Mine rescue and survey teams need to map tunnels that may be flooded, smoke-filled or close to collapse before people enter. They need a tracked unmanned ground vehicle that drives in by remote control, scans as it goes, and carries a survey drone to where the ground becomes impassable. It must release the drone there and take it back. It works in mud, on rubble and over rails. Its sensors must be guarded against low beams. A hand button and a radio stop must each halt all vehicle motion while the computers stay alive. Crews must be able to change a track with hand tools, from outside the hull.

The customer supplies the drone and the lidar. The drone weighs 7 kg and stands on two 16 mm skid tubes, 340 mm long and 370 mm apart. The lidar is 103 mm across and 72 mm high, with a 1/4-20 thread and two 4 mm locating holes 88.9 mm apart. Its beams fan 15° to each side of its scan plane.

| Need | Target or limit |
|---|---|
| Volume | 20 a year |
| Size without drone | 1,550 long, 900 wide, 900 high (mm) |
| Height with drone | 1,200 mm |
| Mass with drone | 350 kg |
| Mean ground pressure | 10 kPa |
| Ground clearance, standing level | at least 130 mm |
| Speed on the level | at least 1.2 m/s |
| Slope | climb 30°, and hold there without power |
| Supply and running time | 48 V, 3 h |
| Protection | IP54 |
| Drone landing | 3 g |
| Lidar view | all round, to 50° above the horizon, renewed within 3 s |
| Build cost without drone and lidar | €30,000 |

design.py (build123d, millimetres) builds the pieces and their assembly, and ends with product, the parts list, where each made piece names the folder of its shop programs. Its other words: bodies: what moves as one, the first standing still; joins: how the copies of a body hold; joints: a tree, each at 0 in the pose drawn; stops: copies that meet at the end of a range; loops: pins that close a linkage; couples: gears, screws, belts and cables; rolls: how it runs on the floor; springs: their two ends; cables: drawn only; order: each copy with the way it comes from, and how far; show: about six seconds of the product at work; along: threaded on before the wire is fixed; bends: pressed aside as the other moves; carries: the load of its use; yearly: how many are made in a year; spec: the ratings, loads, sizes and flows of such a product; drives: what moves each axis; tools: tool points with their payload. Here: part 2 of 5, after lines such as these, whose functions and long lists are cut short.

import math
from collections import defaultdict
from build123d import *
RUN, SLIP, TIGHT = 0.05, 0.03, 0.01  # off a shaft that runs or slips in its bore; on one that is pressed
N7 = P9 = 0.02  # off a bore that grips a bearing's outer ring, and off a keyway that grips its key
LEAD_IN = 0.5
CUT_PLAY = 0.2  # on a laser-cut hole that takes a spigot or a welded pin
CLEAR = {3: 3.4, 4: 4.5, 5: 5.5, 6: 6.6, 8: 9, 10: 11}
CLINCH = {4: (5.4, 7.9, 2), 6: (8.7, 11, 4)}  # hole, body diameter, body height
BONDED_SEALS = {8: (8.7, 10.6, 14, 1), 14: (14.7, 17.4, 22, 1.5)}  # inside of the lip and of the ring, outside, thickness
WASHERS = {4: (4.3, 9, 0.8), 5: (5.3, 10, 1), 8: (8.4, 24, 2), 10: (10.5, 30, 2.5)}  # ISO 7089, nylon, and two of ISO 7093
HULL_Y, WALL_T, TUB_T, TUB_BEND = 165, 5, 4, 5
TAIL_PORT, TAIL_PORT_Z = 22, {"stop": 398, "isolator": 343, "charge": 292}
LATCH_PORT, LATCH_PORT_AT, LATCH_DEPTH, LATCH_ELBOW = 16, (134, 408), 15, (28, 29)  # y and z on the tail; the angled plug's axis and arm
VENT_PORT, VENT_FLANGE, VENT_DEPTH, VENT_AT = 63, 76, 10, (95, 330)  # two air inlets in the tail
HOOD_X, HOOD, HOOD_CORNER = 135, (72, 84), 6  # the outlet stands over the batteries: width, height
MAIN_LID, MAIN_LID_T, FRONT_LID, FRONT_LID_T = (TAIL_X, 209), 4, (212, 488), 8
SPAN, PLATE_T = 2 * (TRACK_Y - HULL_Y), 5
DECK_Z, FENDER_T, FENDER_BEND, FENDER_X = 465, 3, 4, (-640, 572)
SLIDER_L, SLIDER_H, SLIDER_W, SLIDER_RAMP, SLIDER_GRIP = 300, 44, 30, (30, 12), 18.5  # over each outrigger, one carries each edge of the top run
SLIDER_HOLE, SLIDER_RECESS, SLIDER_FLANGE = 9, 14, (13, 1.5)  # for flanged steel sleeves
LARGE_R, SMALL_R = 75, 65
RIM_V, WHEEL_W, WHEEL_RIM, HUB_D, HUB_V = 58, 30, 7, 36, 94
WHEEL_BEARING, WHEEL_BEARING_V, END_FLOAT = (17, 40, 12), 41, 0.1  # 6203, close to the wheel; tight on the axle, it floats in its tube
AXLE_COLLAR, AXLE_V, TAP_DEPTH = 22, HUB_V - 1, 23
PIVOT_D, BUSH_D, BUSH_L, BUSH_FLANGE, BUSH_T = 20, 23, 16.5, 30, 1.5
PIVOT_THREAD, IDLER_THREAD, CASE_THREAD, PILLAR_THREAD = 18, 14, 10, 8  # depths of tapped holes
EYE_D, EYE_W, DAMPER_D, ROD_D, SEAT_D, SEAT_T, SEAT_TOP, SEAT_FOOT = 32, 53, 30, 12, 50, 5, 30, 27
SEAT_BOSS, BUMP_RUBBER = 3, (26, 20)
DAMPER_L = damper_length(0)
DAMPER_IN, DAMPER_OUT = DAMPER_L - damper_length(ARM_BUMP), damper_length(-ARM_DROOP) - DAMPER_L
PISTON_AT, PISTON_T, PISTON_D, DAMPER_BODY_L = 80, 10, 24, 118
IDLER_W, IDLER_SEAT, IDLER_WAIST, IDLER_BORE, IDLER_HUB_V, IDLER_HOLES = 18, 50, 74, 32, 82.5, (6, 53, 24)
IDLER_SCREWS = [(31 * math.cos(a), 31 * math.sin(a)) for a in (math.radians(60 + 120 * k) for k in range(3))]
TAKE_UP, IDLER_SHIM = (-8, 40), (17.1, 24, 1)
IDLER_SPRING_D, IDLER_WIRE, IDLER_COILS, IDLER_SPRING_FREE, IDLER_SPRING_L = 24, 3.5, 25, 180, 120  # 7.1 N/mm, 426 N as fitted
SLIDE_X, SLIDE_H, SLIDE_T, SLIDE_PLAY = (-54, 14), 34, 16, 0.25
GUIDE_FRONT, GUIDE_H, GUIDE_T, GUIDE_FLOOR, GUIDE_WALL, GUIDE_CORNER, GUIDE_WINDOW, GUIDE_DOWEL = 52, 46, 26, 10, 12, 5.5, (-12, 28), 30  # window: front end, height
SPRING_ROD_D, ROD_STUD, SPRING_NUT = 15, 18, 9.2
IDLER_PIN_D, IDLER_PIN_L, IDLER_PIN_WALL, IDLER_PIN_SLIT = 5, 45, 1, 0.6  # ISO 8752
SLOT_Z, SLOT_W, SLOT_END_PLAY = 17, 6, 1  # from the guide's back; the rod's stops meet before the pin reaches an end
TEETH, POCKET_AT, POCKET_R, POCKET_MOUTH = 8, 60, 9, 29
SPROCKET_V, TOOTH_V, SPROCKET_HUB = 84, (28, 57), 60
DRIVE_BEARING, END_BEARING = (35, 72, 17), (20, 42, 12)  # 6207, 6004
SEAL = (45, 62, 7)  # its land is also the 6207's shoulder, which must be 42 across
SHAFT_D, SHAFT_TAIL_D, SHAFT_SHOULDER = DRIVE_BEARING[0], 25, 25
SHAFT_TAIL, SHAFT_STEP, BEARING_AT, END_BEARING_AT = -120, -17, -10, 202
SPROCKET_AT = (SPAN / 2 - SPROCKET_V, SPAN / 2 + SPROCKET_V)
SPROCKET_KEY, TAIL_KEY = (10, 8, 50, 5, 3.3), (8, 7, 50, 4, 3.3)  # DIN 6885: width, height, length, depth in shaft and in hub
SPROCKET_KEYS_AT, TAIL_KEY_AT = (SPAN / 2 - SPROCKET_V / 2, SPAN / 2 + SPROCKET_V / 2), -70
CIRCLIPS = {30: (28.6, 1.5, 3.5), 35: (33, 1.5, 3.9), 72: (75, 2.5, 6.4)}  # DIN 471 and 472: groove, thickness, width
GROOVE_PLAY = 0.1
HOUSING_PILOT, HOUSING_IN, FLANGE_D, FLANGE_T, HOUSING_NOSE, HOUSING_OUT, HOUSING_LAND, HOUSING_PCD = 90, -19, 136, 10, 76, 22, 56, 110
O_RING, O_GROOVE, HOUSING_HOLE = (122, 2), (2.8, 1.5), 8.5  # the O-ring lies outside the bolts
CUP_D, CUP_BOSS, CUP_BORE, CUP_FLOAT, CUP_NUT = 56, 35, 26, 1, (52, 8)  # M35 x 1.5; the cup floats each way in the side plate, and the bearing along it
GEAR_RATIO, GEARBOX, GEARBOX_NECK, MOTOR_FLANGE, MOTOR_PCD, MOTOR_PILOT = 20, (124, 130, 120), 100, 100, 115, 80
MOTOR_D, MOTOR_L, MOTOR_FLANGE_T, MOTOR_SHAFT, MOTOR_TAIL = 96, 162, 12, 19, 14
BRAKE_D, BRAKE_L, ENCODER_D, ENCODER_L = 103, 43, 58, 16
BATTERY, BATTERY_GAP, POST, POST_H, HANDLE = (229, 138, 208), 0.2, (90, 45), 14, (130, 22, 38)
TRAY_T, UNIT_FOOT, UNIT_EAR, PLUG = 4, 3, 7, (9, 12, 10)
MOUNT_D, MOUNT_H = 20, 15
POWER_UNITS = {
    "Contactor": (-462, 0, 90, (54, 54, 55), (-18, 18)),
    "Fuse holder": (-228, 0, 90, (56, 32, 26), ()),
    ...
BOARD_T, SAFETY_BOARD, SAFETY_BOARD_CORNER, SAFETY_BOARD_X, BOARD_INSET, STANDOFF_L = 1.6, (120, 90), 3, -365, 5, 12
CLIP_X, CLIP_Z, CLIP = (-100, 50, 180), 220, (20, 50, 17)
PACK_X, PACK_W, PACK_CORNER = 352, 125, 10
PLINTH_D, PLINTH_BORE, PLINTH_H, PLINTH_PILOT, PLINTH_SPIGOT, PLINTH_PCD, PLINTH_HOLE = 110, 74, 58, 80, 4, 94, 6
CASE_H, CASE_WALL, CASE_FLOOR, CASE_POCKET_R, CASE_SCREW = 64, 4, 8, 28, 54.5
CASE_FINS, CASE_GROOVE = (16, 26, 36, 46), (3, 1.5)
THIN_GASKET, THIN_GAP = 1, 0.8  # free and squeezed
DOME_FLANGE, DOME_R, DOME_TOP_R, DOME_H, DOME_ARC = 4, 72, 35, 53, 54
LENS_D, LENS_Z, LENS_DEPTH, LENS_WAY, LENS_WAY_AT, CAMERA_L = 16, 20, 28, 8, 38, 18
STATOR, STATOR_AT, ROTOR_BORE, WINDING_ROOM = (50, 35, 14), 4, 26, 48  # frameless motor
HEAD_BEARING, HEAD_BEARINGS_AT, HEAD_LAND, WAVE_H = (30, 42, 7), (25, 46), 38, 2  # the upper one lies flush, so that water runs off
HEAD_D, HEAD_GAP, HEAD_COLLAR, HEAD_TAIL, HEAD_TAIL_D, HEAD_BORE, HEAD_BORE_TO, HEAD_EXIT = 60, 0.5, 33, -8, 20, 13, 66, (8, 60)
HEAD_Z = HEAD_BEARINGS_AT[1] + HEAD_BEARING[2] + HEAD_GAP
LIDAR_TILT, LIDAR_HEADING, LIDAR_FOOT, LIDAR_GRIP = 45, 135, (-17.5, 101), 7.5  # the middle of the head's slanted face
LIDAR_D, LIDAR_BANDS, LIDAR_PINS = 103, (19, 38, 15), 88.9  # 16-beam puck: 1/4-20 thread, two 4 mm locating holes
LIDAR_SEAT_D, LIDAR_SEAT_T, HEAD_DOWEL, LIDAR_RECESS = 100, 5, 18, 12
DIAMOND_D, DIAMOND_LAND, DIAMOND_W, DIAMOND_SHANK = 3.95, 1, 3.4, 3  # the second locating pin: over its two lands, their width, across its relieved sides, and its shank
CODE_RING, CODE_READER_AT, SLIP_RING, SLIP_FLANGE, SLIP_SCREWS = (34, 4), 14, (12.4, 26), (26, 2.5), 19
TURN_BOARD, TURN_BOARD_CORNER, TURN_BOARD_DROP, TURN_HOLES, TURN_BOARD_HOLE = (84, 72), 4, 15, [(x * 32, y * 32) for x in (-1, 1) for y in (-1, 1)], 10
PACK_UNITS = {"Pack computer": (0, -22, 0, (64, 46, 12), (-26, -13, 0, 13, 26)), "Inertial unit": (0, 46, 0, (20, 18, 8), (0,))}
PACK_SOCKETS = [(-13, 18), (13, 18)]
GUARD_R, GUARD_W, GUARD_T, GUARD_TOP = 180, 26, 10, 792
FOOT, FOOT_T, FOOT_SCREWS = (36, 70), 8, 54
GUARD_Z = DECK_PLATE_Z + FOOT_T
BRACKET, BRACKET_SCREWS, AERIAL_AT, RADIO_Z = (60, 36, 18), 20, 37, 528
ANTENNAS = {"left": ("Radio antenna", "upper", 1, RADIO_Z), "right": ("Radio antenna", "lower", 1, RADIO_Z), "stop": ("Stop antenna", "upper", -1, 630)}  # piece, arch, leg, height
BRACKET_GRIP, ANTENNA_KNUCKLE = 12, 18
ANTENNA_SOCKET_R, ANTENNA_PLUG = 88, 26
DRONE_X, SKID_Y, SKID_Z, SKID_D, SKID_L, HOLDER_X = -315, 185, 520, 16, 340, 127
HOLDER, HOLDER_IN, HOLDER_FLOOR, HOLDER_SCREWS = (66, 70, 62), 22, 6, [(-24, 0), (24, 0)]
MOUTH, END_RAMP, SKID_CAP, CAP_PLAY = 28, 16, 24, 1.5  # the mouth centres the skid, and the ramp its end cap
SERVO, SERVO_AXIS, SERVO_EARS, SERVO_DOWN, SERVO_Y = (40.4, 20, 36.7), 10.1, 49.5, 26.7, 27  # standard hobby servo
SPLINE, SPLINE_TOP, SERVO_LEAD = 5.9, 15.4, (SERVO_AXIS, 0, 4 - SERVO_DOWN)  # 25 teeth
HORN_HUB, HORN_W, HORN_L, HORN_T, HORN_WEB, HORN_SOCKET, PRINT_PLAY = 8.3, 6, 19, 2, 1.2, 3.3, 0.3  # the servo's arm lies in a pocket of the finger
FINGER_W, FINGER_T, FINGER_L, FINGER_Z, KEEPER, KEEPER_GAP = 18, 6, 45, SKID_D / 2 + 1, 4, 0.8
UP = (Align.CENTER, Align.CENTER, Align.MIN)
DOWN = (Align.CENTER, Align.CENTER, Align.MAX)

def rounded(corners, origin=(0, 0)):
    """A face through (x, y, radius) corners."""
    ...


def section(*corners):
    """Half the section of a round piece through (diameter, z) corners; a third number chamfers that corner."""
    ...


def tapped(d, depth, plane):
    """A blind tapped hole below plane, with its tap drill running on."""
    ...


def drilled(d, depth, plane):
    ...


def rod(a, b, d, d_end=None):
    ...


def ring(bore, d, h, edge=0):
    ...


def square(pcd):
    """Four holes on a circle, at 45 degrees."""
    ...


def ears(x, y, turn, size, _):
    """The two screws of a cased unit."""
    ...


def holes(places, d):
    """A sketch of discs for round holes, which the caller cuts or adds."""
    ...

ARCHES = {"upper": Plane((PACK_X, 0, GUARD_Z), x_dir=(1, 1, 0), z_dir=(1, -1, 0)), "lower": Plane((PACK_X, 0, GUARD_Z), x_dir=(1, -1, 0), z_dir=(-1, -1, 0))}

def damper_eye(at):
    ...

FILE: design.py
def make_damper_body():
    """From the upper eye along z; the piston meets the ends of its room at full bump and full droop."""
    near, far = PISTON_AT - DAMPER_IN, PISTON_AT + PISTON_T + DAMPER_OUT
    with BuildPart() as body:
        revolve(section((0, 12), (22, 12), (22, 20), (DAMPER_D, 24), (DAMPER_D, SEAT_TOP), (SEAT_D, SEAT_TOP, 1), (SEAT_D, SEAT_TOP + SEAT_T), (DAMPER_D, SEAT_TOP + SEAT_T), (DAMPER_D, DAMPER_BODY_L, 2),
                        (ROD_D + 0.1, DAMPER_BODY_L), (ROD_D + 0.1, far), (PISTON_D + 0.1, far), (PISTON_D + 0.1, near), (0, near)), Axis.Z)
        add(damper_eye(0))
    return body.part


def make_damper_rod():
    seat = DAMPER_L - SEAT_FOOT
    with BuildPart() as part:
        revolve(section((0, PISTON_AT), (PISTON_D, PISTON_AT), (PISTON_D, PISTON_AT + PISTON_T), (ROD_D, PISTON_AT + PISTON_T), (ROD_D, seat - SEAT_T - SEAT_BOSS), (DAMPER_D, seat - SEAT_T - SEAT_BOSS), (DAMPER_D, seat - SEAT_T),
                        (SEAT_D, seat - SEAT_T), (SEAT_D, seat, 1), (22, seat), (22, DAMPER_L - 12), (0, DAMPER_L - 12)), Axis.Z)
        add(damper_eye(DAMPER_L))
    return part.part


# Idlers
IDLER_AXLE_V = SPAN / 2 - GUIDE_FLOOR - 2 * SLIDE_PLAY
IDLER_BEARING_V = IDLER_HUB_V - WHEEL_BEARING[2]
IDLER_PIN_V = SPAN / 2 - SLOT_Z


def groove(d, at, way=1):
    """The corners of a circlip's groove, rising along z; the ring's loaded face is at at, and it lies to that way of it."""
    root, t, _ = CIRCLIPS[round(d)]
    low, high = sorted((at, at + way * (t + GROOVE_PLAY)))
    return (d, low), (root, low), (root, high), (d, high)


def make_idler_axle():
    """It stands still, so the bearings slip on it and are tight in the hub."""
    seat, end = WHEEL_BEARING[0] - TIGHT, WHEEL_BEARING[0] - SLIP
    with BuildPart() as axle:
        revolve(section((0, 0), (AXLE_COLLAR, 0), (AXLE_COLLAR, IDLER_BEARING_V, 0.3), (seat, IDLER_BEARING_V), (seat, IDLER_HUB_V), (end, IDLER_HUB_V + 0.5), (end, IDLER_AXLE_V, LEAD_IN), (0, IDLER_AXLE_V)), Axis.Z)
        with Locations(Plane((0, 0, IDLER_PIN_V), z_dir=(0, 1, 0))):
            Hole(IDLER_PIN_D / 2)
        mirror(about=Plane.XY)
    return axle.part


def make_idler_hub():
    seat, bore = IDLER_SEAT - SLIP, WHEEL_BEARING[1] - N7
    with BuildPart() as hub:
        revolve(section((IDLER_BORE, 0), (IDLER_WAIST, 0), (IDLER_WAIST, RIM_V, LEAD_IN), (seat, RIM_V), (seat, IDLER_HUB_V, LEAD_IN), (bore, IDLER_HUB_V, LEAD_IN), (bore, IDLER_BEARING_V), (IDLER_BORE, IDLER_BEARING_V)), Axis.Z)
        add([tapped(5, IDLER_THREAD, Plane((x, y, RIM_V))) for x, y in IDLER_SCREWS], mode=Mode.SUBTRACT)
        mirror(about=Plane.XY)
    return hub.part


def make_idler_wheel():
    count, at, d = IDLER_HOLES
    with BuildPart() as wheel:
        revolve(section((IDLER_SEAT, 0, LEAD_IN), (2 * LARGE_R, 0, 1.5), (2 * LARGE_R, IDLER_W, 1.5), (IDLER_SEAT, IDLER_W, LEAD_IN)), Axis.Z)
        with PolarLocations(at, count):
            Hole(d / 2)
        with Locations(*IDLER_SCREWS):
            Hole(CLEAR[5] / 2)
    return wheel.part


SPRING_SEAT_X = SLIDE_X[0] - WASHERS[8][2]
GUIDE_SEAT_X = SPRING_SEAT_X - IDLER_SPRING_L
GUIDE_X = (GUIDE_SEAT_X - GUIDE_WALL, GUIDE_FRONT)
ROD_Z = GUIDE_FLOOR + SLIDE_PLAY + SLIDE_T / 2
ROD_SHOULDER, ROD_NUT = IDLER_SPRING_L + TAKE_UP[0], IDLER_SPRING_L + GUIDE_WALL + TAKE_UP[1]
ROD_END = ROD_NUT + 12


def strip_face(back, front, high, corner):
    with BuildSketch() as face:
        with Locations(((back + front) / 2, 0)):
            RectangleRounded(front - back, high, corner)
    return face.sketch


def guide_pockets():
    """Each with the height of its floor: the slide's channel, open in front; the spring's window; the rod's notch in the rear wall."""
    return [(strip_face(GUIDE_SEAT_X, GUIDE_FRONT + 3 * GUIDE_CORNER, SLIDE_H + SLIDE_PLAY, GUIDE_CORNER), GUIDE_FLOOR), (strip_face(GUIDE_SEAT_X, *GUIDE_WINDOW, GUIDE_CORNER), 0),
            (strip_face(GUIDE_X[0] - CLEAR[8], GUIDE_SEAT_X + CLEAR[8], CLEAR[8], 4), ROD_Z - CLEAR[8] / 2)]


def guide_slot():
    """The way of the axle's pin, through both rails."""
    with BuildSketch(Plane.XZ) as slot:
        with Locations((sum(TAKE_UP) / 2, SLOT_Z)):
            SlotOverall(TAKE_UP[1] - TAKE_UP[0] + IDLER_PIN_D + 2 * SLOT_END_PLAY, SLOT_W)
    return slot.sketch


def make_idler_guide():
    """Its back lies on z = 0, against the hull's ear or the side plate."""
    with BuildPart() as guide:
        extrude(strip_face(*GUIDE_X, GUIDE_H, 3), amount=GUIDE_T)
        for pocket, floor in guide_pockets():
            extrude(Plane.XY.offset(floor) * pocket, amount=GUIDE_T, mode=Mode.SUBTRACT)
        extrude(guide_slot(), amount=GUIDE_H, both=True, mode=Mode.SUBTRACT)
        Hole(8 / 2)
        with Locations((GUIDE_DOWEL, 0)):
            Hole(6 / 2)
    return guide.part


SLIDE_BACK = Plane((SLIDE_X[0], 0, SLIDE_T / 2), z_dir=(-1, 0, 0))
SLIDE_EDGE = Plane((0, SLIDE_H / 2, SLOT_Z - GUIDE_FLOOR - SLIDE_PLAY), z_dir=(0, 1, 0))


def make_idler_slide():
    with BuildPart() as slide:
        extrude(strip_face(*SLIDE_X, SLIDE_H, 2), amount=SLIDE_T)
        Hole(WHEEL_BEARING[0] / 2)
        with Locations(SLIDE_EDGE):
            Hole(IDLER_PIN_D / 2)
        add(tapped(8, ROD_STUD, SLIDE_BACK), mode=Mode.SUBTRACT)
    return slide.part


def make_spring_rod():
    """From the spring's seat backward. It guides the spring; its shoulder is the idler's back stop, and the nut on its tail the front stop."""
    with BuildPart() as part:
        revolve(section((0, -ROD_STUD), (8, -ROD_STUD, 1), (8, 0), (SPRING_ROD_D, 0), (SPRING_ROD_D, ROD_SHOULDER, LEAD_IN), (8, ROD_SHOULDER), (8, ROD_END, 1), (0, ROD_END)), Axis.Z)
    return part.part


def make_idler_spring():
    return ring(IDLER_SPRING_D - 2 * IDLER_WIRE, IDLER_SPRING_D, IDLER_SPRING_L)


# Track drives
def keyway(key, d, length):
    """A hub's keyway toward +x, about z = 0."""
    with BuildPart() as way:
        Box(d / 2 + key[4], key[0], length, align=(Align.MIN, Align.CENTER, Align.CENTER))
    return way.part


def sprocket_pocket():
    """The gap for one drive lug, about the x axis."""
    flare = (POCKET_MOUTH / 2 - POCKET_R) / (LARGE_R - POCKET_AT)
    tip, end = POCKET_AT - POCKET_R * math.hypot(1, flare) / flare, LARGE_R + 12
    return rounded([(tip, 0, POCKET_R), (end, (tip - end) * flare, 0), (end, (end - tip) * flare, 0)])


def sprocket_blank():
    with BuildPart() as sprocket:
        revolve(section((SHAFT_D, 0, LEAD_IN), (SPROCKET_HUB, 0, 1), (SPROCKET_HUB, TOOTH_V[0]), (2 * LARGE_R, TOOTH_V[0], 1.5), (2 * LARGE_R, SPROCKET_V, 1.5), (SHAFT_D, SPROCKET_V, LEAD_IN)), Axis.Z)
    return sprocket.part


def make_sprocket():
    with BuildPart() as sprocket:
        add(sprocket_blank())
        with BuildSketch(Plane.XY.offset(TOOTH_V[0])):
            with PolarLocations(0, TEETH):
                add(sprocket_pocket())
        extrude(amount=TOOTH_V[1] - TOOTH_V[0], mode=Mode.SUBTRACT)
        add(keyway(SPROCKET_KEY, SHAFT_D, 2 * SPROCKET_V), mode=Mode.SUBTRACT)
    return sprocket.part


COLLAR_AT = BEARING_AT + DRIVE_BEARING[2]
SHAFT_END = END_BEARING_AT + END_BEARING[2] - 0.5
SHAFT_KEYS = [(SPROCKET_KEY, SHAFT_D, at) for at in SPROCKET_KEYS_AT] + [(TAIL_KEY, SHAFT_TAIL_D, TAIL_KEY_AT)]


def key_seat(key, d, at):
    """The floor of a keyway in the drive shaft."""
    return Plane((d / 2 - key[3], 0, at), x_dir=(0, 0, 1), z_dir=(1, 0, 0))


def make_drive_shaft():
    tail, seat, slip, end = SHAFT_TAIL_D - SLIP, SHAFT_D + TIGHT, SHAFT_D - SLIP, END_BEARING[0]
    with BuildPart() as shaft:
        revolve(section((0, SHAFT_TAIL), (tail, SHAFT_TAIL, 1), (tail, SHAFT_STEP), (seat, SHAFT_STEP, 1), *groove(seat, BEARING_AT, -1), (seat, COLLAR_AT), (SEAL[0], COLLAR_AT, 1), (SEAL[0], SPROCKET_AT[0], LEAD_IN),
                        (slip, SPROCKET_AT[0]), *groove(slip, SPROCKET_AT[1]), (slip, END_BEARING_AT - 3, LEAD_IN), (SHAFT_SHOULDER, END_BEARING_AT - 3), (SHAFT_SHOULDER, END_BEARING_AT), (end, END_BEARING_AT), (end, SHAFT_END, LEAD_IN), (0, SHAFT_END)), Axis.Z)
        add(tapped(8, PIVOT_THREAD, Plane.XY.offset(SHAFT_END)), mode=Mode.SUBTRACT)
        for key, d, at in SHAFT_KEYS:
            with BuildSketch(key_seat(key, d, at)):
                SlotOverall(key[2], key[0] - P9)
            extrude(amount=key[3], mode=Mode.SUBTRACT)
    return shaft.part


SEAL_AT = HOUSING_OUT - SEAL[2] - 0.5


def housing_blank():
    bore, pilot = DRIVE_BEARING[1] - N7, HOUSING_PILOT - SLIP
    with BuildPart() as housing:
        revolve(section((bore, HOUSING_IN, 1), (pilot, HOUSING_IN, 1), (pilot, 0), (FLANGE_D, 0, LEAD_IN), (FLANGE_D, FLANGE_T, 1), (HOUSING_NOSE, FLANGE_T), (HOUSING_NOSE, HOUSING_OUT, 1), (SEAL[1], HOUSING_OUT, LEAD_IN),
                        (SEAL[1], SEAL_AT), (HOUSING_LAND, SEAL_AT), (HOUSING_LAND, COLLAR_AT), (bore, COLLAR_AT), *groove(bore, BEARING_AT, -1)[::-1]), Axis.Z)
    return housing.part


def make_shaft_housing():
    with BuildPart() as housing:
        add(housing_blank())
        with BuildSketch():
            Circle(O_RING[0] / 2 + O_GROOVE[0])
            Circle(O_RING[0] / 2, mode=Mode.SUBTRACT)
        extrude(amount=O_GROOVE[1], mode=Mode.SUBTRACT)
        with Locations(*square(HOUSING_PCD)):
            Hole(HOUSING_HOLE / 2)
    return housing.part


CUP_H, CUP_TOP = SPAN - END_BEARING_AT, PLATE_T + CUP_NUT[1]


def make_bearing_cup():
    """Its shoulder lies on z = 0. It takes its place from the shaft, and its nut then clamps it to the side plate."""
    bore, floor = END_BEARING[1], END_BEARING[2] + CUP_FLOAT - CUP_H
    with BuildPart() as cup:
        revolve(section((bore, -CUP_H, LEAD_IN), (CUP_D, -CUP_H, 1), (CUP_D, 0), (CUP_BOSS, 0), (CUP_BOSS, CUP_TOP, 1), (CUP_BORE, CUP_TOP, 1), (CUP_BORE, floor), (bore, floor)), Axis.Z)
    return cup.part


GEARBOX_RECESS = -HOUSING_IN - WALL_T + 1
MOTOR_SEAT = Plane((GEARBOX_NECK, 0, -GEARBOX[2] / 2), x_dir=(0, 0, -1), z_dir=(1, 0, 0))
MOTOR_KEY, BRAKE_KEY = (6, 6, 28, 3.5, 2.8), (5, 5, 16, 3, 2.3)


def make_gearbox_case():
    """Its mounting face lies on z = 0, about the output."""
    with BuildPart() as case:
        with BuildSketch():
            RectangleRounded(*GEARBOX[:2], 18)
        extrude(amount=-GEARBOX[2])
        with BuildSketch(MOTOR_SEAT):
            RectangleRounded(MOTOR_FLANGE, MOTOR_FLANGE, 8)
        extrude(amount=GEARBOX[0] / 2 - GEARBOX_NECK - 8)
        Cylinder(HOUSING_PILOT / 2, GEARBOX_RECESS, align=DOWN, mode=Mode.SUBTRACT)
        Hole(40.1 / 2)
        with Locations((0, 0, -GEARBOX[2] / 2)):
            Cylinder(52, 60, mode=Mode.SUBTRACT)
        with Locations(*square(HOUSING_PCD)):
            Hole(8 / 2, 20)
        with Locations(MOTOR_SEAT):
            Hole(MOTOR_PILOT / 2, 4)
            Hole(32.1 / 2, 55)
            with Locations(*square(MOTOR_PCD)):
                Hole(8 / 2, 18)
    return case.part


def make_gearbox_output():
    wheel = 11 - GEARBOX[2] / 2
    with BuildPart() as output:
        revolve(section((SHAFT_TAIL_D, -GEARBOX[2]), (40, -GEARBOX[2]), (40, -89.9), (50, -89.9), (50, -84), (40, -84), (40, wheel), (96, wheel), (100, wheel + 10), (50, wheel + 12), (50, -30.1), (40, -30.1), (40, -GEARBOX_RECESS), (SHAFT_TAIL_D, -GEARBOX_RECESS, 1)), Axis.Z)
        add(keyway(TAIL_KEY, SHAFT_TAIL_D, 2 * GEARBOX[2]), mode=Mode.SUBTRACT)
    return output.part


def make_gearbox_input():
    """About the motor's axis, from the motor's flange."""
    with BuildPart() as pinion:
        revolve(section((MOTOR_SHAFT, -5, LEAD_IN), (32, -5), (32, -54), (20, -54), (20, -74), (0, -74), (0, -40), (MOTOR_SHAFT, -40)), Axis.Z)
        with Locations((0, 0, -20)):
            add(keyway(MOTOR_KEY, MOTOR_SHAFT, 40), mode=Mode.SUBTRACT)
    return pinion.part


MOTOR_PLUG = (MOTOR_D / 2 + 11, 0, 62)


def make_motor_stator():
    with BuildPart() as motor:
        with BuildSketch():
            RectangleRounded(MOTOR_FLANGE, MOTOR_FLANGE, 8)
            add(holes(square(MOTOR_PCD), CLEAR[8]), mode=Mode.SUBTRACT)
        extrude(amount=MOTOR_FLANGE_T)
        Cylinder((MOTOR_PILOT - SLIP) / 2, 3, align=DOWN)
        Cylinder(MOTOR_D / 2, MOTOR_L, align=UP)
        with Locations(*[(0, 0, z) for z in range(76, MOTOR_L - 16, 12)]):
            add(ring(MOTOR_D - 8, MOTOR_D + 2, 5), mode=Mode.SUBTRACT)  # cooling ribs
        with Locations((MOTOR_PLUG[0] - 3, 0, 32)):
            Box(24, 24, 24)
        with Locations(MOTOR_PLUG):
            Cylinder(9, 24, align=DOWN)  # angled power plug
        with Locations((0, 0, 20)):
            Cylinder(28.5, MOTOR_L - 40, align=UP, mode=Mode.SUBTRACT)
        Hole((MOTOR_SHAFT + 0.1) / 2)
    return motor.part


def make_motor_rotor():
    end = MOTOR_L + BRAKE_L + ENCODER_L - 5
    with BuildPart() as rotor:
        revolve(section((0, -40), (MOTOR_SHAFT - SLIP, -40, 1), (MOTOR_SHAFT - SLIP, 20.1), (28, 20.1), (28, 28), (56, 28), (56, MOTOR_L - 28), (28, MOTOR_L - 28), (28, MOTOR_L - 20.1), (MOTOR_SHAFT, MOTOR_L - 20.1), (MOTOR_SHAFT, MOTOR_L),
                        (MOTOR_TAIL, MOTOR_L), (MOTOR_TAIL, end), (0, end)), Axis.Z)
        with Locations((0, 0, -22)):
            Box(MOTOR_SHAFT / 2 + MOTOR_KEY[1] - MOTOR_KEY[3], MOTOR_KEY[0], MOTOR_KEY[2], align=(Align.MIN, Align.CENTER, Align.CENTER))
        with Locations((0, 0, MOTOR_L + 10)):
            Box(MOTOR_TAIL / 2 + BRAKE_KEY[1] - BRAKE_KEY[3], BRAKE_KEY[0], BRAKE_KEY[2], align=(Align.MIN, Align.CENTER, Align.CENTER))
    return rotor.part


BRAKE_LEAD = (BRAKE_D / 2 + 6, 0, 26)


def make_brake_coil():
    with BuildPart() as coil:
        revolve(section((31, 7.2), (BRAKE_D, 7.2), (BRAKE_D, 13), (BRAKE_D - 6, 13), (BRAKE_D - 6, 14), (BRAKE_D, 14), (BRAKE_D, BRAKE_L, 1), (31, BRAKE_L)), Axis.Z)
        with PolarLocations(45, 3, 60):
            Cylinder(4.5, 8, align=UP)
            with Locations((0, 0, BRAKE_L)):
                Cylinder(4.25, 5, align=UP)
        add(rod((BRAKE_D / 2 - 2, 0, BRAKE_LEAD[2]), BRAKE_LEAD, 9))
        with Locations((0, BRAKE_D / 2 - 1, 28)):
            Box(12, 22, 6)  # hand release
    return coil.part


def make_brake_disc():
    with BuildPart() as disc:
        revolve(section((MOTOR_TAIL, 0.1), (79, 0.1), (79, 7.1), (30, 7.1), (30, 20), (MOTOR_TAIL, 20)), Axis.Z)
        add(keyway(BRAKE_KEY, MOTOR_TAIL, 40), mode=Mode.SUBTRACT)
    return disc.part


ENCODER_LEAD = (ENCODER_D / 2 + 12, 0, ENCODER_L / 2)


def make_motor_encoder():
    with BuildPart() as encoder:
        revolve(section((MOTOR_TAIL + 0.1, 0), (ENCODER_D, 0), (ENCODER_D, ENCODER_L, 2), (0, ENCODER_L), (0, ENCODER_L - 4), (MOTOR_TAIL + 0.1, ENCODER_L - 4)), Axis.Z)
        add(rod((ENCODER_D / 2 - 2, 0, ENCODER_LEAD[2]), ENCODER_LEAD, 12))
    return encoder.part


# Lidar pack
def make_pack_plinth():
    with BuildPart() as plinth:
        revolve(section((PLINTH_BORE, -PLINTH_SPIGOT, LEAD_IN), (PLINTH_PILOT, -PLINTH_SPIGOT, LEAD_IN), (PLINTH_PILOT, 0), (PLINTH_D, 0, LEAD_IN), (PLINTH_D, PLINTH_H, 1), (PLINTH_BORE, PLINTH_H, LEAD_IN)), Axis.Z)
        with Locations(*square(PLINTH_PCD)):
            Hole(PLINTH_HOLE / 2)
    return plinth.part


def pack_face(inset=0, corner=None):
    with BuildSketch() as face:
        RectangleRounded(PACK_W - 2 * inset, PACK_W - 2 * inset, corner or PACK_CORNER - inset)
    return face.sketch


CASE_SCREWS = [(x * CASE_SCREW, y * CASE_SCREW) for x in (-1, 1) for y in (-1, 1)]
CASE_TAPS = square(PLINTH_PCD) + [hole for unit in PACK_UNITS.values() for hole in ears(*unit)]


def make_pack_case():
    with BuildPart() as case:
        extrude(pack_face(), amount=CASE_H)
        extrude(Plane.XY.offset(CASE_FLOOR) * pack_face(CASE_WALL, CASE_POCKET_R), amount=CASE_H, mode=Mode.SUBTRACT)
        with BuildSketch(*[Plane.XY.offset(z) for z in CASE_FINS]):
            add(pack_face(-1))
            add(pack_face(CASE_GROOVE[1]), mode=Mode.SUBTRACT)
        extrude(amount=CASE_GROOVE[0], mode=Mode.SUBTRACT)
        extrude(holes(CASE_TAPS, 4), amount=CASE_FLOOR, mode=Mode.SUBTRACT)
        extrude(holes(PACK_SOCKETS, 16), amount=CASE_FLOOR, mode=Mode.SUBTRACT)  # M16 x 1.5 for M12 panel sockets
        add([tapped(4, CASE_THREAD, Plane((x, y, CASE_H))) for x, y in CASE_SCREWS], mode=Mode.SUBTRACT)
    return case.part


def make_plinth_gasket():
    with BuildPart() as gasket:
        with BuildSketch():
            Circle(PLINTH_D / 2 - LEAD_IN)
            Circle(PLINTH_PILOT / 2 + LEAD_IN, mode=Mode.SUBTRACT)
            add(holes(square(PLINTH_PCD), CLEAR[4]), mode=Mode.SUBTRACT)
        extrude(amount=THIN_GASKET)
    return gasket.part


def make_pack_gasket():
    with BuildPart() as gasket:
        with BuildSketch():
            add(pack_face())
            add(pack_face(CASE_WALL, CASE_POCKET_R), mode=Mode.SUBTRACT)
            add(holes(CASE_SCREWS, CLEAR[4]), mode=Mode.SUBTRACT)
        extrude(amount=THIN_GASKET)
    return gasket.part


DOME_BLANK = 172


def lens_place(k):
    out = Vector(1, 0, 0).rotate(Axis.Z, 90 * k)
    return Plane(out * PACK_W / 2 + Vector(0, 0, LENS_Z), x_dir=(0, 0, 1), z_dir=out)


def dome_blank():
    """The dome as turned, with the seats of the stator and of both bearings."""
    (low, high), (_, d, width), top = HEAD_BEARINGS_AT, HEAD_BEARING, STATOR_AT + STATOR[2]
    bore = [(STATOR[0] / 2 + LEAD_IN, 0), (STATOR[0] / 2 + 0.02, LEAD_IN), (STATOR[0] / 2 + 0.02, top), (WINDING_ROOM / 2, top), (WINDING_ROOM / 2, low - 1.5), ((d - N7) / 2, low - 1.5), ((d - N7) / 2, low + width),
            (HEAD_LAND / 2, low + width), (HEAD_LAND / 2, high - WAVE_H), (d / 2, high - WAVE_H), (d / 2, DOME_H - LEAD_IN), (d / 2 + LEAD_IN, DOME_H)]
    with BuildPart() as dome:
        with BuildSketch(Plane.XZ):
            with BuildLine():
                Polyline((DOME_R, DOME_FLANGE), (DOME_BLANK / 2, DOME_FLANGE), (DOME_BLANK / 2, 0), *bore, (DOME_TOP_R, DOME_H))
                RadiusArc((DOME_TOP_R, DOME_H), (DOME_R, DOME_FLANGE), DOME_ARC)
            make_face()
        revolve(axis=Axis.Z)
    return dome.part


def make_pack_dome():
    with BuildPart() as dome:
        add(dome_blank())
        extrude(pack_face(), amount=DOME_H, mode=Mode.INTERSECT)
        extrude(holes(CASE_SCREWS, CLEAR[4]), amount=DOME_FLANGE, mode=Mode.SUBTRACT)
        add([drilled(LENS_D, LENS_DEPTH, lens_place(k)) for k in range(4)], mode=Mode.SUBTRACT)
        with PolarLocations(LENS_WAY_AT, 4):
            Cylinder(LENS_WAY / 2, LENS_Z, align=UP, mode=Mode.SUBTRACT)
        add([tapped(3, PILLAR_THREAD, Plane((x, y, 0), z_dir=(0, 0, -1))) for x, y in TURN_HOLES], mode=Mode.SUBTRACT)
    return dome.part


HEAD_FACE = Plane((LIDAR_FOOT[0], 0, LIDAR_FOOT[1]), x_dir=Vector(1, 0, 0).rotate(Axis.Y, LIDAR_TILT), z_dir=Vector(0, 0, 1).rotate(Axis.Y, LIDAR_TILT))
HEAD_TOP = LIDAR_FOOT[1] + 14
ROTOR_AT, ROTOR_L = STATOR_AT - 2, STATOR[2] + 4


def head_blank():
    d, rotor, tail, step = HEAD_BEARING[0] + TIGHT, ROTOR_BORE - SLIP, HEAD_TAIL_D - SLIP, HEAD_TAIL + CODE_RING[1]
    with BuildPart() as head:
        revolve(section((HEAD_BORE, HEAD_TAIL), (tail, HEAD_TAIL, LEAD_IN), (tail, step), (rotor, step, LEAD_IN), (rotor, ROTOR_AT + ROTOR_L), (d, ROTOR_AT + ROTOR_L, LEAD_IN), *groove(d, HEAD_BEARINGS_AT[0], -1), (d, HEAD_Z - HEAD_GAP),
                        (HEAD_COLLAR, HEAD_Z - HEAD_GAP), (HEAD_COLLAR, HEAD_Z), (HEAD_D, HEAD_Z), (HEAD_D, HEAD_TOP), (0, HEAD_TOP), (0, HEAD_BORE_TO + 0.18 * HEAD_BORE), (HEAD_BORE, HEAD_BORE_TO)), Axis.Z)
    return head.part


def make_lidar_head():
    with BuildPart() as head:
        add(head_blank())
        split(bisect_by=HEAD_FACE, keep=Keep.BOTTOM)
        with Locations(HEAD_FACE):
            Hole(CLEAR[6] / 2, LIDAR_GRIP)
            with Locations((0, 0, -LIDAR_GRIP)):
                Cylinder(LIDAR_RECESS / 2, 30, align=DOWN, mode=Mode.SUBTRACT)
            with Locations((HEAD_DOWEL, 0)):
                Hole(4 / 2, 8)
        add(rod((0, 0, HEAD_EXIT[1]), (0, HEAD_D, HEAD_EXIT[1]), HEAD_EXIT[0]), mode=Mode.SUBTRACT)
    return head.part


SEAT_DOWELS = [(0, -LIDAR_PINS / 2), (0, LIDAR_PINS / 2), (HEAD_DOWEL, 0)]
SEAT_BORES = dict(zip(SEAT_DOWELS, (4, DIAMOND_SHANK, 4)))


def make_lidar_seat():
    with BuildPart() as seat:
        with BuildSketch():
            Circle(LIDAR_SEAT_D / 2)
            Circle(CLEAR[6] / 2, mode=Mode.SUBTRACT)
            for spot, d in SEAT_BORES.items():
                add(holes([spot], d), mode=Mode.SUBTRACT)
        extrude(amount=LIDAR_SEAT_T)
    return seat.part


SLIP_HOLES = [(0, -SLIP_SCREWS / 2), (0, SLIP_SCREWS / 2)]


def make_turntable_board():
    with BuildPart() as board:
        with BuildSketch():
            RectangleRounded(*TURN_BOARD, TURN_BOARD_CORNER)
            Circle(TURN_BOARD_HOLE / 2, mode=Mode.SUBTRACT)
            add(holes(TURN_HOLES + SLIP_HOLES, 3.2), mode=Mode.SUBTRACT)
        extrude(amount=BOARD_T)
    return board.part


# Guard: two arches that cross in a half lap
GUARD_H = GUARD_TOP - GUARD_Z
BRACKET_HOLES = {name: [(leg * (GUARD_R - GUARD_W / 2), z - GUARD_Z + s * BRACKET_SCREWS / 2) for _, which, leg, z in ANTENNAS.values() if which == name for s in (-1, 1)] for name in ARCHES}

def arch(lap_from_top):
    spring = GUARD_H - GUARD_R
    with BuildSketch() as face:
        for r, mode in ((GUARD_R, Mode.ADD), (GUARD_R - GUARD_W, Mode.SUBTRACT)):
            with BuildLine():
                Polyline((-r, spring), (-r, 0), (r, 0), (r, spring))
                ThreePointArc((r, spring), (0, spring + r), (-r, spring))
            make_face(mode=mode)
        with Locations((0, GUARD_H if lap_from_top else GUARD_H - GUARD_W)):
            Rectangle(GUARD_T + CUT_PLAY, GUARD_W, mode=Mode.SUBTRACT)
    return face.sketch


def make_lower_arch():
    with BuildPart() as part:
        extrude(arch(True), amount=GUARD_T)
        with Locations(*BRACKET_HOLES["lower"]):
            Hole(5 / 2)
    return part.part


def make_upper_arch():
    with BuildPart() as part:
        extrude(arch(False), amount=GUARD_T)
        with Locations(*BRACKET_HOLES["upper"]):
            Hole(5 / 2)
    return part.part


def make_guard_foot():
    with BuildPart() as foot:
        with BuildSketch():
            RectangleRounded(*FOOT, 8)
            add(holes([(0, s * FOOT_SCREWS / 2) for s in (-1, 1)], CLEAR[5]), mode=Mode.SUBTRACT)
        extrude(amount=FOOT_T)
    return foot.part


def bracket_face():
    with BuildSketch() as face:
        with Locations((BRACKET[0] / 2 - GUARD_W / 2 + 1, 0)):
            RectangleRounded(*BRACKET[:2], 5)
    return face.sketch


def make_antenna_bracket():
    """Its origin is on the face of the guard's leg, between the two screws."""
    with BuildPart() as bracket:
        extrude(bracket_face(), amount=BRACKET[2])
        with Locations(*[(0, s * BRACKET_SCREWS / 2, BRACKET[2]) for s in (-1, 1)]):
            CounterBoreHole(CLEAR[5] / 2, 10 / 2, BRACKET[2] - BRACKET_GRIP)
        with Locations(Location((AERIAL_AT, 0, BRACKET[2] / 2), (90, 0, 0))):
            Hole(10 / 2)  # M10 for the antenna's stud
    return bracket.part


# Drone holders: z = 0 is the fender
SADDLE_Z = SKID_Z - DECK_Z
SERVO_Z = SADDLE_Z + FINGER_Z + HORN_T - HORN_WEB - SPLINE_TOP
SERVO_HOLES = [(s * SERVO_EARS / 2 - SERVO_AXIS, y) for s in (-1, 1) for y in (-5, 5)]
LATCH_AT = (SERVO_AXIS, SERVO_Y)


def make_skid_holder():
    length, width, high = HOLDER
    lip, saddle = SADDLE_Z + FINGER_Z + FINGER_T + KEEPER_GAP, SKID_D / 2 + 0.3
    with BuildPart() as holder:
        with BuildSketch():
            with Locations((0, width / 2 - HOLDER_IN)):
                RectangleRounded(length, width, 6)
        extrude(amount=high)
        with BuildSketch(Plane.YZ):
            with Locations((0, SADDLE_Z + 0.3)):
                Circle(saddle)
                Polygon((-saddle, 0), (saddle, 0), (MOUTH / 2, high - SADDLE_Z), (-MOUTH / 2, high - SADDLE_Z), align=None)
        extrude(amount=length / 2, both=True, mode=Mode.SUBTRACT)
        for end in (-1, 1):  # ramps, down which the skid's end cap slides
            with BuildSketch(Plane.YZ.offset(end * length / 2)):
                with Locations((0, SADDLE_Z + (MOUTH - SKID_CAP) / 2)):
                    Circle(MOUTH / 2)
            climb = Vector(-end * END_RAMP, 0, high - SADDLE_Z + SKID_CAP / 2)
            extrude(amount=climb.length, dir=climb.normalized(), mode=Mode.SUBTRACT)
        with BuildSketch(Plane.YZ.offset(SERVO_AXIS)):  # keeper over the finger's tip
            Polygon((-HOLDER_IN, high), (3 - HOLDER_IN, high), (3 - HOLDER_IN, lip), (-MOUTH / 2, lip), (-MOUTH / 2, lip + KEEPER / 2), (3 - HOLDER_IN, lip + 1.5 * KEEPER), (-HOLDER_IN, lip + 1.5 * KEEPER), align=None)
        extrude(amount=FINGER_W / 2 + 4, both=True)
        with BuildSketch(Plane.YZ):
            with Locations((0, SADDLE_Z / 2 - 5)):
                RectangleRounded(22, SADDLE_Z - 22, 4)  # lightening tunnel
        extrude(amount=length / 2, both=True, mode=Mode.SUBTRACT)
        with Locations((0, SERVO_Y, SERVO_Z)):
            Box(SERVO_EARS + 7, SERVO[1] + 1, high, align=UP, mode=Mode.SUBTRACT)
            Box(SERVO[0] + 1, SERVO[1] + 1, SERVO_Z - 4, align=DOWN, mode=Mode.SUBTRACT)
        with Locations((0, SERVO_Y, SERVO_Z + SERVO_LEAD[2])):
            Box(length, 12, 12, align=(Align.MIN, Align.CENTER, Align.CENTER), mode=Mode.SUBTRACT)  # way for the lead and its plug
            Box(SERVO[0] / 2 + 3, 4, high, align=(Align.MIN, Align.CENTER, Align.MIN), mode=Mode.SUBTRACT)
        with Locations(*[(SERVO_AXIS + x, SERVO_Y + y, SERVO_Z) for x, y in SERVO_HOLES]):
            Hole(2.3 / 2, 10)
        with Locations(*[(x, y, high) for x, y in HOLDER_SCREWS]):
            CounterBoreHole(CLEAR[4] / 2, 10 / 2, high - HOLDER_FLOOR)
    return holder.part


def horn_face(play=0):
    with BuildSketch() as face:
        Circle(HORN_HUB / 2 + play)
        with Locations((0, -HORN_L / 2)):
            SlotOverall(HORN_L + 2 * play, HORN_W + 2 * play, rotation=90)
    return face.sketch


def make_latch_finger():
    with BuildPart() as finger:
        with BuildSketch():
            with Locations((0, (FINGER_W / 2 - FINGER_L) / 2)):
                SlotOverall(FINGER_L + FINGER_W / 2, FINGER_W, rotation=90)
        extrude(amount=FINGER_T)
        chamfer(finger.faces().sort_by(Axis.Z)[0].edges() + finger.faces().sort_by(Axis.Z)[-1].edges(), 1)
        Hole(CLEAR[3] / 2)
        extrude(horn_face(PRINT_PLAY), amount=HORN_T, mode=Mode.SUBTRACT)
    return finger.part


# Bought: fasteners, bearings and seals
def shank(d, length):
    tip = min(0.12 * d, 0.6)
    return (0, -length), (d, -length, tip), (d, 0)


def socket(af, top, depth):
    with BuildPart() as key:
        with BuildSketch(Plane.XY.offset(top)):
            RegularPolygon(af / 2, 6, major_radius=False)
        extrude(amount=-depth)
    return key.part


def cap_screw(d, length):
    head, af = {3: (5.5, 2.5), 4: (7, 3), 5: (8.5, 4), 6: (10, 5), 6.35: (9.5, 4.8), 8: (13, 6)}[d]
    with BuildPart() as screw:
        revolve(section(*shank(d, length), (head, 0), (head, d, 0.1 * d), (0, d)), Axis.Z)
        add(socket(af, d, 0.55 * d), mode=Mode.SUBTRACT)
    return screw.part


def button_screw(d, length):
    head, af = {3: (5.7, 2), 5: (9.5, 3), 6: (10.5, 4)}[d]
    high = 0.55 * d
    with BuildPart() as screw:
        with BuildSketch(Plane.XZ):
            with BuildLine():
                Polyline((0.35 * d, high), (0, high), (0, -length), (d / 2 - 0.4, -length), (d / 2, 0.4 - length), (d / 2, 0), (head / 2, 0), (head / 2, 0.15 * high))
                RadiusArc((head / 2, 0.15 * high), (0.35 * d, high), -0.6 * head)
            make_face()
        revolve(axis=Axis.Z)
        add(socket(af, high, 0.6 * high), mode=Mode.SUBTRACT)
    return screw.part


def make_servo_screw():
    with BuildPart() as screw:
        revolve(section((0, -9.5), (0.6, -9.5), (2.9, -7.2), (2.9, 0), (5.5, 0), (5.5, 2.4, 1), (0, 2.4)), Axis.Z)
    return screw.part


def hexagon(af, high):
    with BuildPart() as part:
        add(socket(af, high, high))
        revolve(section((0, 0), (1.2 * af, 0), (1.2 * af, high - 0.08 * af), (0.9 * af, high), (0, high)), Axis.Z, mode=Mode.INTERSECT)
    return part.part


def flange_bolt(d, length):
    af, high, flange, edge = {6: (10, 6.6, 14.2, 1.1), 8: (13, 8.1, 18, 1.2), 10: (15, 9.2, 22.3, 1.5)}[d]  # DIN 6921
    with BuildPart() as bolt:
        revolve(section(*shank(d, length), (flange, 0), (flange, edge), (af - 1, 2 * edge), (0, 2 * edge)), Axis.Z)
        add(hexagon(af, high))
    return bolt.part


def make_cup_nut():
    d, high = CUP_NUT
    with BuildPart() as part:
        revolve(section((CUP_BOSS, 0), (d, 0, LEAD_IN), (d, high, 2), (CUP_BOSS, high)), Axis.Z)
        with PolarLocations(d / 2, 4):
            Box(4, 5, high, align=UP, mode=Mode.SUBTRACT)  # for a hook spanner
    return part.part


def nut(d, af, high):
    with BuildPart() as part:
        add(hexagon(af, high))
        Hole(d / 2)
    return part.part


def make_spring_nut():
    with BuildPart() as part:
        add(hexagon(13, 6.8))
        revolve(section((0, 6), (12.2, 6), (12.2, SPRING_NUT, 0.9), (0, SPRING_NUT)), Axis.Z)  # holds the nylon ring
        Hole(8 / 2)
    return part.part


def clinch_nut(d):
    hole, body, high = CLINCH[d]
    with BuildPart() as part:
        revolve(section((d, -0.9), (hole, -0.9), (hole, 0), (body, 0), (body, high), (d, high)), Axis.Z)
    return part.part


def make_slider_sleeve():
    d, flange, top = SLIDER_HOLE - 0.1, SLIDER_FLANGE[0], SLIDER_GRIP + SLIDER_FLANGE[1]
    with BuildPart() as sleeve:
        revolve(section((CLEAR[6], 0), (d, 0, 0.3), (d, SLIDER_GRIP), (flange, SLIDER_GRIP), (flange, top), (CLEAR[6], top)), Axis.Z)
    return sleeve.part


def seal_ring(d):
    return ring(*BONDED_SEALS[d][1:])


def seal_lip(d):
    bore, web, _, t = BONDED_SEALS[d]
    crest, proud = bore + 0.35 * (web - bore), 0.15 * t
    with BuildPart() as lip:
        revolve(section((bore, 0.3 * t), (crest, -proud), (web - 0.02, 0), (web - 0.02, t), (crest, t + proud), (bore, 0.7 * t)), Axis.Z)
    return lip.part


def dowel(d, length):
    with BuildPart() as pin:
        revolve(section((0, 0), (d, 0, 0.1 * d), (d, length, 0.1 * d), (0, length)), Axis.Z)
    return pin.part


def make_idler_pin():
    """About its middle. Its slit faces -y, and is fitted in line with the axle."""
    with BuildPart() as pin:
        Cylinder(IDLER_PIN_D / 2, IDLER_PIN_L)
        chamfer(pin.edges().filter_by(GeomType.CIRCLE), LEAD_IN)
        Hole(IDLER_PIN_D / 2 - IDLER_PIN_WALL)
        with Locations((0, -IDLER_PIN_D / 2)):
            Box(IDLER_PIN_SLIT, IDLER_PIN_D, IDLER_PIN_L, mode=Mode.SUBTRACT)
    return pin.part


def make_diamond_pin():
    """Its head stands on the seat. The lands face along x and clock the lidar; along y, toward the round dowel, the lidar's hole may stray by 0.16 each way."""
    shank, tip = DIAMOND_SHANK + TIGHT, DIAMOND_D / 2 * DIAMOND_W / (DIAMOND_W - DIAMOND_LAND)
    with BuildPart() as pin:
        revolve(section((0, 0), (shank, 0, 0.3), (shank, LIDAR_SEAT_T), (DIAMOND_D, LIDAR_SEAT_T), (DIAMOND_D, 2 * LIDAR_SEAT_T, LEAD_IN), (0, 2 * LIDAR_SEAT_T)), Axis.Z)
        with BuildSketch(Plane.XY.offset(LIDAR_SEAT_T)):
            Circle(tip + 1)
            Polygon((tip, 0), (0, DIAMOND_W / 2), (-tip, 0), (0, -DIAMOND_W / 2), align=None, mode=Mode.SUBTRACT)
        extrude(amount=LIDAR_SEAT_T, mode=Mode.SUBTRACT)
    return pin.part


def make_board_pillar():
    with BuildPart() as pillar:
        add(socket(5.5, TURN_BOARD_DROP, TURN_BOARD_DROP))
        Cylinder(3 / 2, 6, align=DOWN)
        with Locations((0, 0, TURN_BOARD_DROP)):
            Hole(3 / 2, 8)
    return pillar.part


def inner_ring(size):
    bore, d, width = size
    return ring(bore, bore + 0.32 * (d - bore), width, 0.3)


def outer_ring(size):
    bore, d, width = size
    return ring(bore + 0.32 * (d - bore) + 0.5, d, width, 0.3)


def circlip(d):
    root, t, wide = CIRCLIPS[d]
    way = 1 if root < d else -1
    with BuildPart() as clip:
        with BuildSketch():
            with Locations((0, 0.2 * way * wide)):
                Circle(root / 2 + 0.8 * wide) if way > 0 else Circle(root / 2)
            Circle(root / 2 if way > 0 else root / 2 - wide, mode=Mode.SUBTRACT)
            if way < 0:
                Circle(root / 2, mode=Mode.INTERSECT)
            Rectangle(wide, root, align=(Align.CENTER, Align.MAX), mode=Mode.SUBTRACT)
        extrude(amount=t)
    return clip.part


def parallel_key(key):
    with BuildPart() as part:
        with BuildSketch():
            SlotOverall(key[2], key[0])
        extrude(amount=key[1])
        chamfer(part.faces().sort_by(Axis.Z)[0].edges() + part.faces().sort_by(Axis.Z)[-1].edges(), 0.5)
    return part.part


def make_pivot_bush():
    with BuildPart() as bush:
        revolve(section((PIVOT_D, BUSH_T - BUSH_L), (BUSH_D, BUSH_T - BUSH_L, 0.7), (BUSH_D, 0), (BUSH_FLANGE, 0), (BUSH_FLANGE, BUSH_T), (PIVOT_D, BUSH_T, 0.4)), Axis.Z)
    return bush.part


def make_shaft_seal():
    """Its air side lies on z = 0."""
    bore, d, width = SEAL
    with BuildPart() as seal:
        revolve(section((bore, 0), (d, 0, 0.6), (d, width, 0.6), (d - 6, width), (d - 6, 2), (bore + 5, 2), (bore + 5, width - 0.5), (bore + 3, width - 0.5), (bore, width - 2), (bore + 3, 2), (bore, 0.7)), Axis.Z)
    return seal.part


def make_housing_o_ring():
    with BuildPart() as seal:
        Torus(sum(O_RING) / 2, O_RING[1] / 2)
    return seal.part


def make_wave_washer():
    t, rise = 0.5, (WAVE_H + 0.3 - 0.5) / 2  # drawn 0.3 into the bearing that it presses
    wave = lambda r: Edge.make_spline([(r * math.cos(a), r * math.sin(a), rise + rise * math.cos(3 * a)) for a in (math.radians(10 * k) for k in range(36))], periodic=True)
    with BuildPart() as washer:
        extrude(Face.make_surface_from_curves(wave(35 / 2), wave(41.6 / 2)), amount=t, dir=(0, 0, 1))
    return washer.part


def make_tray_mount():
    with BuildPart() as mount:
        revolve(section((0, -10), (6, -10, 0.5), (6, 0), (MOUNT_D, 0), (MOUNT_D, 2), (MOUNT_D - 2, MOUNT_H / 2), (MOUNT_D, MOUNT_H - 2), (MOUNT_D, MOUNT_H), (6, MOUNT_H), (6, MOUNT_H - 7), (0, MOUNT_H - 7)), Axis.Z)
    return mount.part


def make_antenna_socket():
    """With a plug on each end; its flange lies on z = 0."""
    with BuildPart() as part:
        Cylinder(12 / 2, FRONT_LID_T, align=DOWN)
        add(hexagon(16, 3))
        for plane in (Plane.XY, Plane((0, 0, -FRONT_LID_T), z_dir=(0, 0, -1))):
            revolve(plane * section((0, 0), (9, 0), (9, 6), (11, 6), (11, 16), (7, 16), (5, ANTENNA_PLUG), (0, ANTENNA_PLUG)), Axis.Z)
    return part.part


def make_latch_socket():
    """M12 panel socket with its angled plug on; the flange lies on z = 0."""
    axis, arm = LATCH_ELBOW
    with BuildPart() as part:
        revolve(section((0, -LATCH_DEPTH), (12, -LATCH_DEPTH), (12, -9), (LATCH_PORT, -9), (LATCH_PORT, 0), (20, 0), (20, 4), (14, 4), (14, 7), (15, 7), (15, 18), (14, 18), (14, axis + 7, 2), (0, axis + 7)), Axis.Z)
        add(rod((0, 0, axis), (0, arm, axis), 12, 10))
    return part.part


def make_vent():
    """Its flange lies on z = 0; the air comes in under the cap and through a filter mat, which is drawn solid."""
    with BuildPart() as vent:
        revolve(section((0, -VENT_DEPTH), (VENT_PORT, -VENT_DEPTH, 1), (VENT_PORT, 0), (VENT_FLANGE, 0), (VENT_FLANGE, 4), (60, 4), (60, 16), (VENT_FLANGE, 16), (VENT_FLANGE, 22, 3), (0, 22)), Axis.Z)
        with PolarLocations(33, 8):
            Box(9, 2, 17, align=UP)
    return vent.part


def make_vent_hood():
    """The air leaves through the filter and the louvres of all four sides; the filter is drawn solid."""
    width, high = HOOD
    with BuildPart() as hood:
        with BuildSketch():
            RectangleRounded(width, width, HOOD_CORNER)
        extrude(amount=high)
        chamfer(hood.edges().group_by(Axis.Z)[-1], 3)
        with BuildSketch(*[Plane.XY.offset(z) for z in range(36, high - 12, 10)]):
            with PolarLocations(width / 2, 4):
                Rectangle(8, width - 20)
        extrude(amount=4, mode=Mode.SUBTRACT)
        Cylinder(VENT_PORT / 2, VENT_DEPTH, align=DOWN)
    return hood.part


def make_hood_gasket():
    """Lies under the whole foot, so that no water stands there."""
    with BuildPart() as gasket:
        with BuildSketch():
            RectangleRounded(HOOD[0], HOOD[0], HOOD_CORNER)
            Circle(VENT_PORT / 2, mode=Mode.SUBTRACT)
        extrude(amount=THIN_GASKET)
    return gasket.part


def make_cable_clip():
    length, width, high = CLIP
    with BuildPart() as clip:
        with BuildSketch(Plane.YZ):
            with Locations((0, high / 2)):
                RectangleRounded(width, high, 1)
                RectangleRounded(width - 4, high - 4, 3, mode=Mode.SUBTRACT)
        extrude(amount=length / 2, both=True)
    return clip.part


# Bought: electrics
def cased(size, plugs, fins=0, screws=None, plug=PLUG):
    """A unit on a foot with two ears; each socket on its top carries a keyed plug."""
    length, width, high = size
    with BuildPart() as unit:
        with BuildSketch():
            RectangleRounded(length + 4 * UNIT_EAR - 4, width, 3)
            add(holes(screws or ears(0, 0, 0, size, plugs), CLEAR[4]), mode=Mode.SUBTRACT)
        extrude(amount=UNIT_FOOT)
        with BuildSketch():
            RectangleRounded(length, width, 3)
        extrude(amount=high)
        if fins:
            with Locations(*[(0, s * (width / 2 - 4 - 6 * k), high) for s in (-1, 1) for k in range(fins)]):
                Box(length, 3, 8, align=DOWN, mode=Mode.SUBTRACT)
        if plugs:
            with Locations(*[(x, 0, high) for x in plugs]):
                Box(plug[0] + 3, plug[1] + 3, 3, align=UP)
                Box(*plug, align=UP)
                with Locations((0, plug[1] / 2)):
                    Box(3, 2, plug[2] - 2, align=UP)
    return unit.part


STUD_H, STUDS = 12, {"Contactor": [(0, -14), (0, 14)], "Fuse holder": [(-18, 0), (18, 0)], "Earth bar": [(-24, 0), (-8, 0), (8, 0), (24, 0)]}


def studded(name):
    """A unit whose heavy cables are bolted to studs."""
    size, plugs = POWER_UNITS[name][3:]
    with BuildPart() as unit:
        add(cased(size, plugs))
        with Locations(*[(x, y, size[2]) for x, y in STUDS[name]]):
            add(hexagon(11, STUD_H - 4))
            Cylinder(3, STUD_H, align=UP)
        if name == "Fuse holder":
            with Locations((0, 0, size[2])):
                Box(18, 18, 8, align=UP)
    return unit.part


def make_battery():
    length, width, high = BATTERY
    with BuildPart() as battery:
        with BuildSketch():
            RectangleRounded(length, width, 6)
        extrude(amount=high)
        chamfer(battery.faces().sort_by(Axis.Z)[0].edges() + battery.faces().sort_by(Axis.Z)[-1].edges(), 2)
        with Locations(*[(s * POST[0], POST[1], high) for s in (-1, 1)]):
            Cylinder(9, POST_H - 4, align=UP)
            add(socket(10, POST_H, POST_H))
        with BuildSketch(Plane.XZ):  # carrying handle
            with Locations((0, high)):
                RectangleRounded(HANDLE[0], 2 * HANDLE[2], 16)
                RectangleRounded(HANDLE[0] - 20, 2 * HANDLE[2] - 16, 8, mode=Mode.SUBTRACT)
        extrude(amount=HANDLE[1] / 2, both=True)
    return battery.part


def panel_body(d, bezel, proud, deep, window=0):
    """A threaded fitting whose bezel lies on the panel's outside, z = 0."""
    face = [(window, proud), (window, proud - 2), (0, proud - 2)] if window else [(0, proud)]
    with BuildPart() as body:
        revolve(section((0, -deep), (d, -deep, 1), (d, 0), (bezel, 0), (bezel, proud, 1.5), *face), Axis.Z)
    return body.part


def make_stop_head():
    with BuildPart() as head:
        Cylinder(9, 22, align=UP)
        with Locations((0, 0, 10)):
            Cylinder(20, 19, align=UP)
        fillet(head.edges().group_by(Axis.Z)[-1], 9)
    return head.part


def make_stop_body():
    with BuildPart() as body:
        revolve(section((0, -13), (TAIL_PORT, -13), (TAIL_PORT, 0), (29.5, 0), (29.5, 11, 1), (18.1, 11), (18.1, 5), (0, 5)), Axis.Z)
    return body.part


def make_stop_contacts():
    with BuildPart() as contacts:
        with Locations((0, 0, -13)):
            Box(29.5, 29.5, 6, align=DOWN)
            with GridLocations(10, 0, 2, 1):
                Box(9.7, 38, 34, align=DOWN)
    return contacts.part


ISOLATOR_STUDS = [(s * 14, 0, -TUB_T - 40) for s in (-1, 1)]


def make_isolator_body():
    with BuildPart() as body:
        with BuildSketch(Plane.XY.offset(-TUB_T)):
            RectangleRounded(56, 56, 8)
        extrude(amount=-28)
        with Locations((0, 0, -TUB_T)):
            Cylinder(TAIL_PORT / 2, TUB_T + 8, align=UP)
        with Locations(*ISOLATOR_STUDS):
            Cylinder(6, 12, align=UP)
        with Locations((0, 0, 8)):
            Hole(10.1 / 2, 20)
        with Locations((0, 0, -14)):
            Cylinder(15.1, 4.2, mode=Mode.SUBTRACT)
    return body.part


def make_isolator_shaft():
    with BuildPart() as shaft:
        with Locations((0, 0, 8.2)):
            Cylinder(10 / 2, 22, align=DOWN)
            Box(7, 7, 7.8, align=UP)
        with Locations((0, 0, 16)):
            Hole(3 / 2, 9)
        with Locations((0, 0, -14)):
            Cylinder(15, 4)  # carries the contact bridge
    return shaft.part


def make_isolator_knob():
    with BuildPart() as knob:
        revolve(section((0, 8.2), (46, 8.2), (46, 14, 2), (0, 14)), Axis.Z)
        with BuildSketch(Plane.XY.offset(14)):
            SlotOverall(46, 12)
        extrude(amount=14)
        Box(7.05, 7.05, 16, align=UP, mode=Mode.SUBTRACT)
        with Locations((0, 0, 28)):
            CounterBoreHole(CLEAR[3] / 2, 6.5 / 2, 10)
        with Locations(Location((12, 0, 21), (90, 0, 0))):
            Cylinder(3, 14, mode=Mode.SUBTRACT)  # for a padlock
    return knob.part


SOCKET_IN, SOCKET_OUT = CASE_FLOOR + 6, 44


def make_pack_socket():
    """M12 panel socket with its plug on; the flange lies on z = 0."""
    with BuildPart() as part:
        revolve(section((0, -SOCKET_IN), (12, -SOCKET_IN), (12, -CASE_FLOOR), (16, -CASE_FLOOR), (16, 0), (20, 0), (20, 4), (14, 4), (14, 7), (15, 7), (15, 18), (13, 18), (13, SOCKET_OUT - 10), (9, SOCKET_OUT), (0, SOCKET_OUT)), Axis.Z)
    return part.part


def make_pack_camera():
    with BuildPart() as camera:
        revolve(section((0, -CAMERA_L), (LENS_D - 0.1, -CAMERA_L), (LENS_D - 0.1, 0), (LENS_D + 3, 0), (LENS_D + 3, 2, 0.7), (11, 2), (8, 0.5), (0, 1.5)), Axis.Z)
    return camera.part


def make_turntable_stator():
    d, bore, stack = STATOR
    winding = lambda z, way: [(d - 3.2, z), (d - 3.2, z + 4 * way, 1), (bore + 2.6, z + 4 * way, 1), (bore + 2.6, z)]
    with BuildPart() as stator:
        revolve(section((bore, 0), *winding(0, -1)[::-1], (d, 0), (d, stack), *winding(stack, 1), (bore, stack)), Axis.Z)
    return stator.part


def make_turntable_rotor():
    return ring(ROTOR_BORE, STATOR[1] - 1.2, ROTOR_L, 0.3)


def make_code_reader():
    with BuildPart() as reader:
        Box(6, 10, TURN_BOARD_DROP + HEAD_TAIL - 0.5, align=UP)
    return reader.part


def make_slip_ring_stator():
    with BuildPart() as stator:
        with BuildSketch():
            SlotOverall(SLIP_FLANGE[0], SLIP_RING[0] + 2, rotation=90)
            add(holes(SLIP_HOLES, 3), mode=Mode.SUBTRACT)
        extrude(amount=SLIP_FLANGE[1] + 2)
        Cylinder(SLIP_RING[0] / 2, SLIP_RING[1], align=UP)
        with Locations((0, 0, SLIP_RING[1])):
            Hole(5.1 / 2, 15)
    return stator.part


def make_slip_ring_rotor():
    top = SLIP_RING[1] + 0.2
    with BuildPart() as rotor:
        revolve(section((0, top - 15), (5, top - 15), (5, top + 6, 0.5), (0, top + 6)), Axis.Z)
    return rotor.part


LIDAR_WALL, LIDAR_LEAD = 4, (0, LIDAR_D / 2 + 6, 10)


def make_lidar_base():
    high = LIDAR_BANDS[0]
    with BuildPart() as base:
        revolve(section((0, 0), (LIDAR_D, 0, 3), (LIDAR_D, high), (LIDAR_D - 2 * LIDAR_WALL, high), (LIDAR_D - 2 * LIDAR_WALL, high - 6), (10, high - 6), (10, high + 20), (0, high + 20)), Axis.Z)
        add(rod((0, LIDAR_D / 2 - 2, LIDAR_LEAD[2]), LIDAR_LEAD, 9))
        Cylinder(6.35 / 2, 8, align=UP, mode=Mode.SUBTRACT)
        extrude(holes(SEAT_DOWELS[:2], 4.05), amount=6, mode=Mode.SUBTRACT)
    return base.part


def make_lidar_window():
    return ring(LIDAR_D - 2 * LIDAR_WALL, LIDAR_D - 1, LIDAR_BANDS[1])
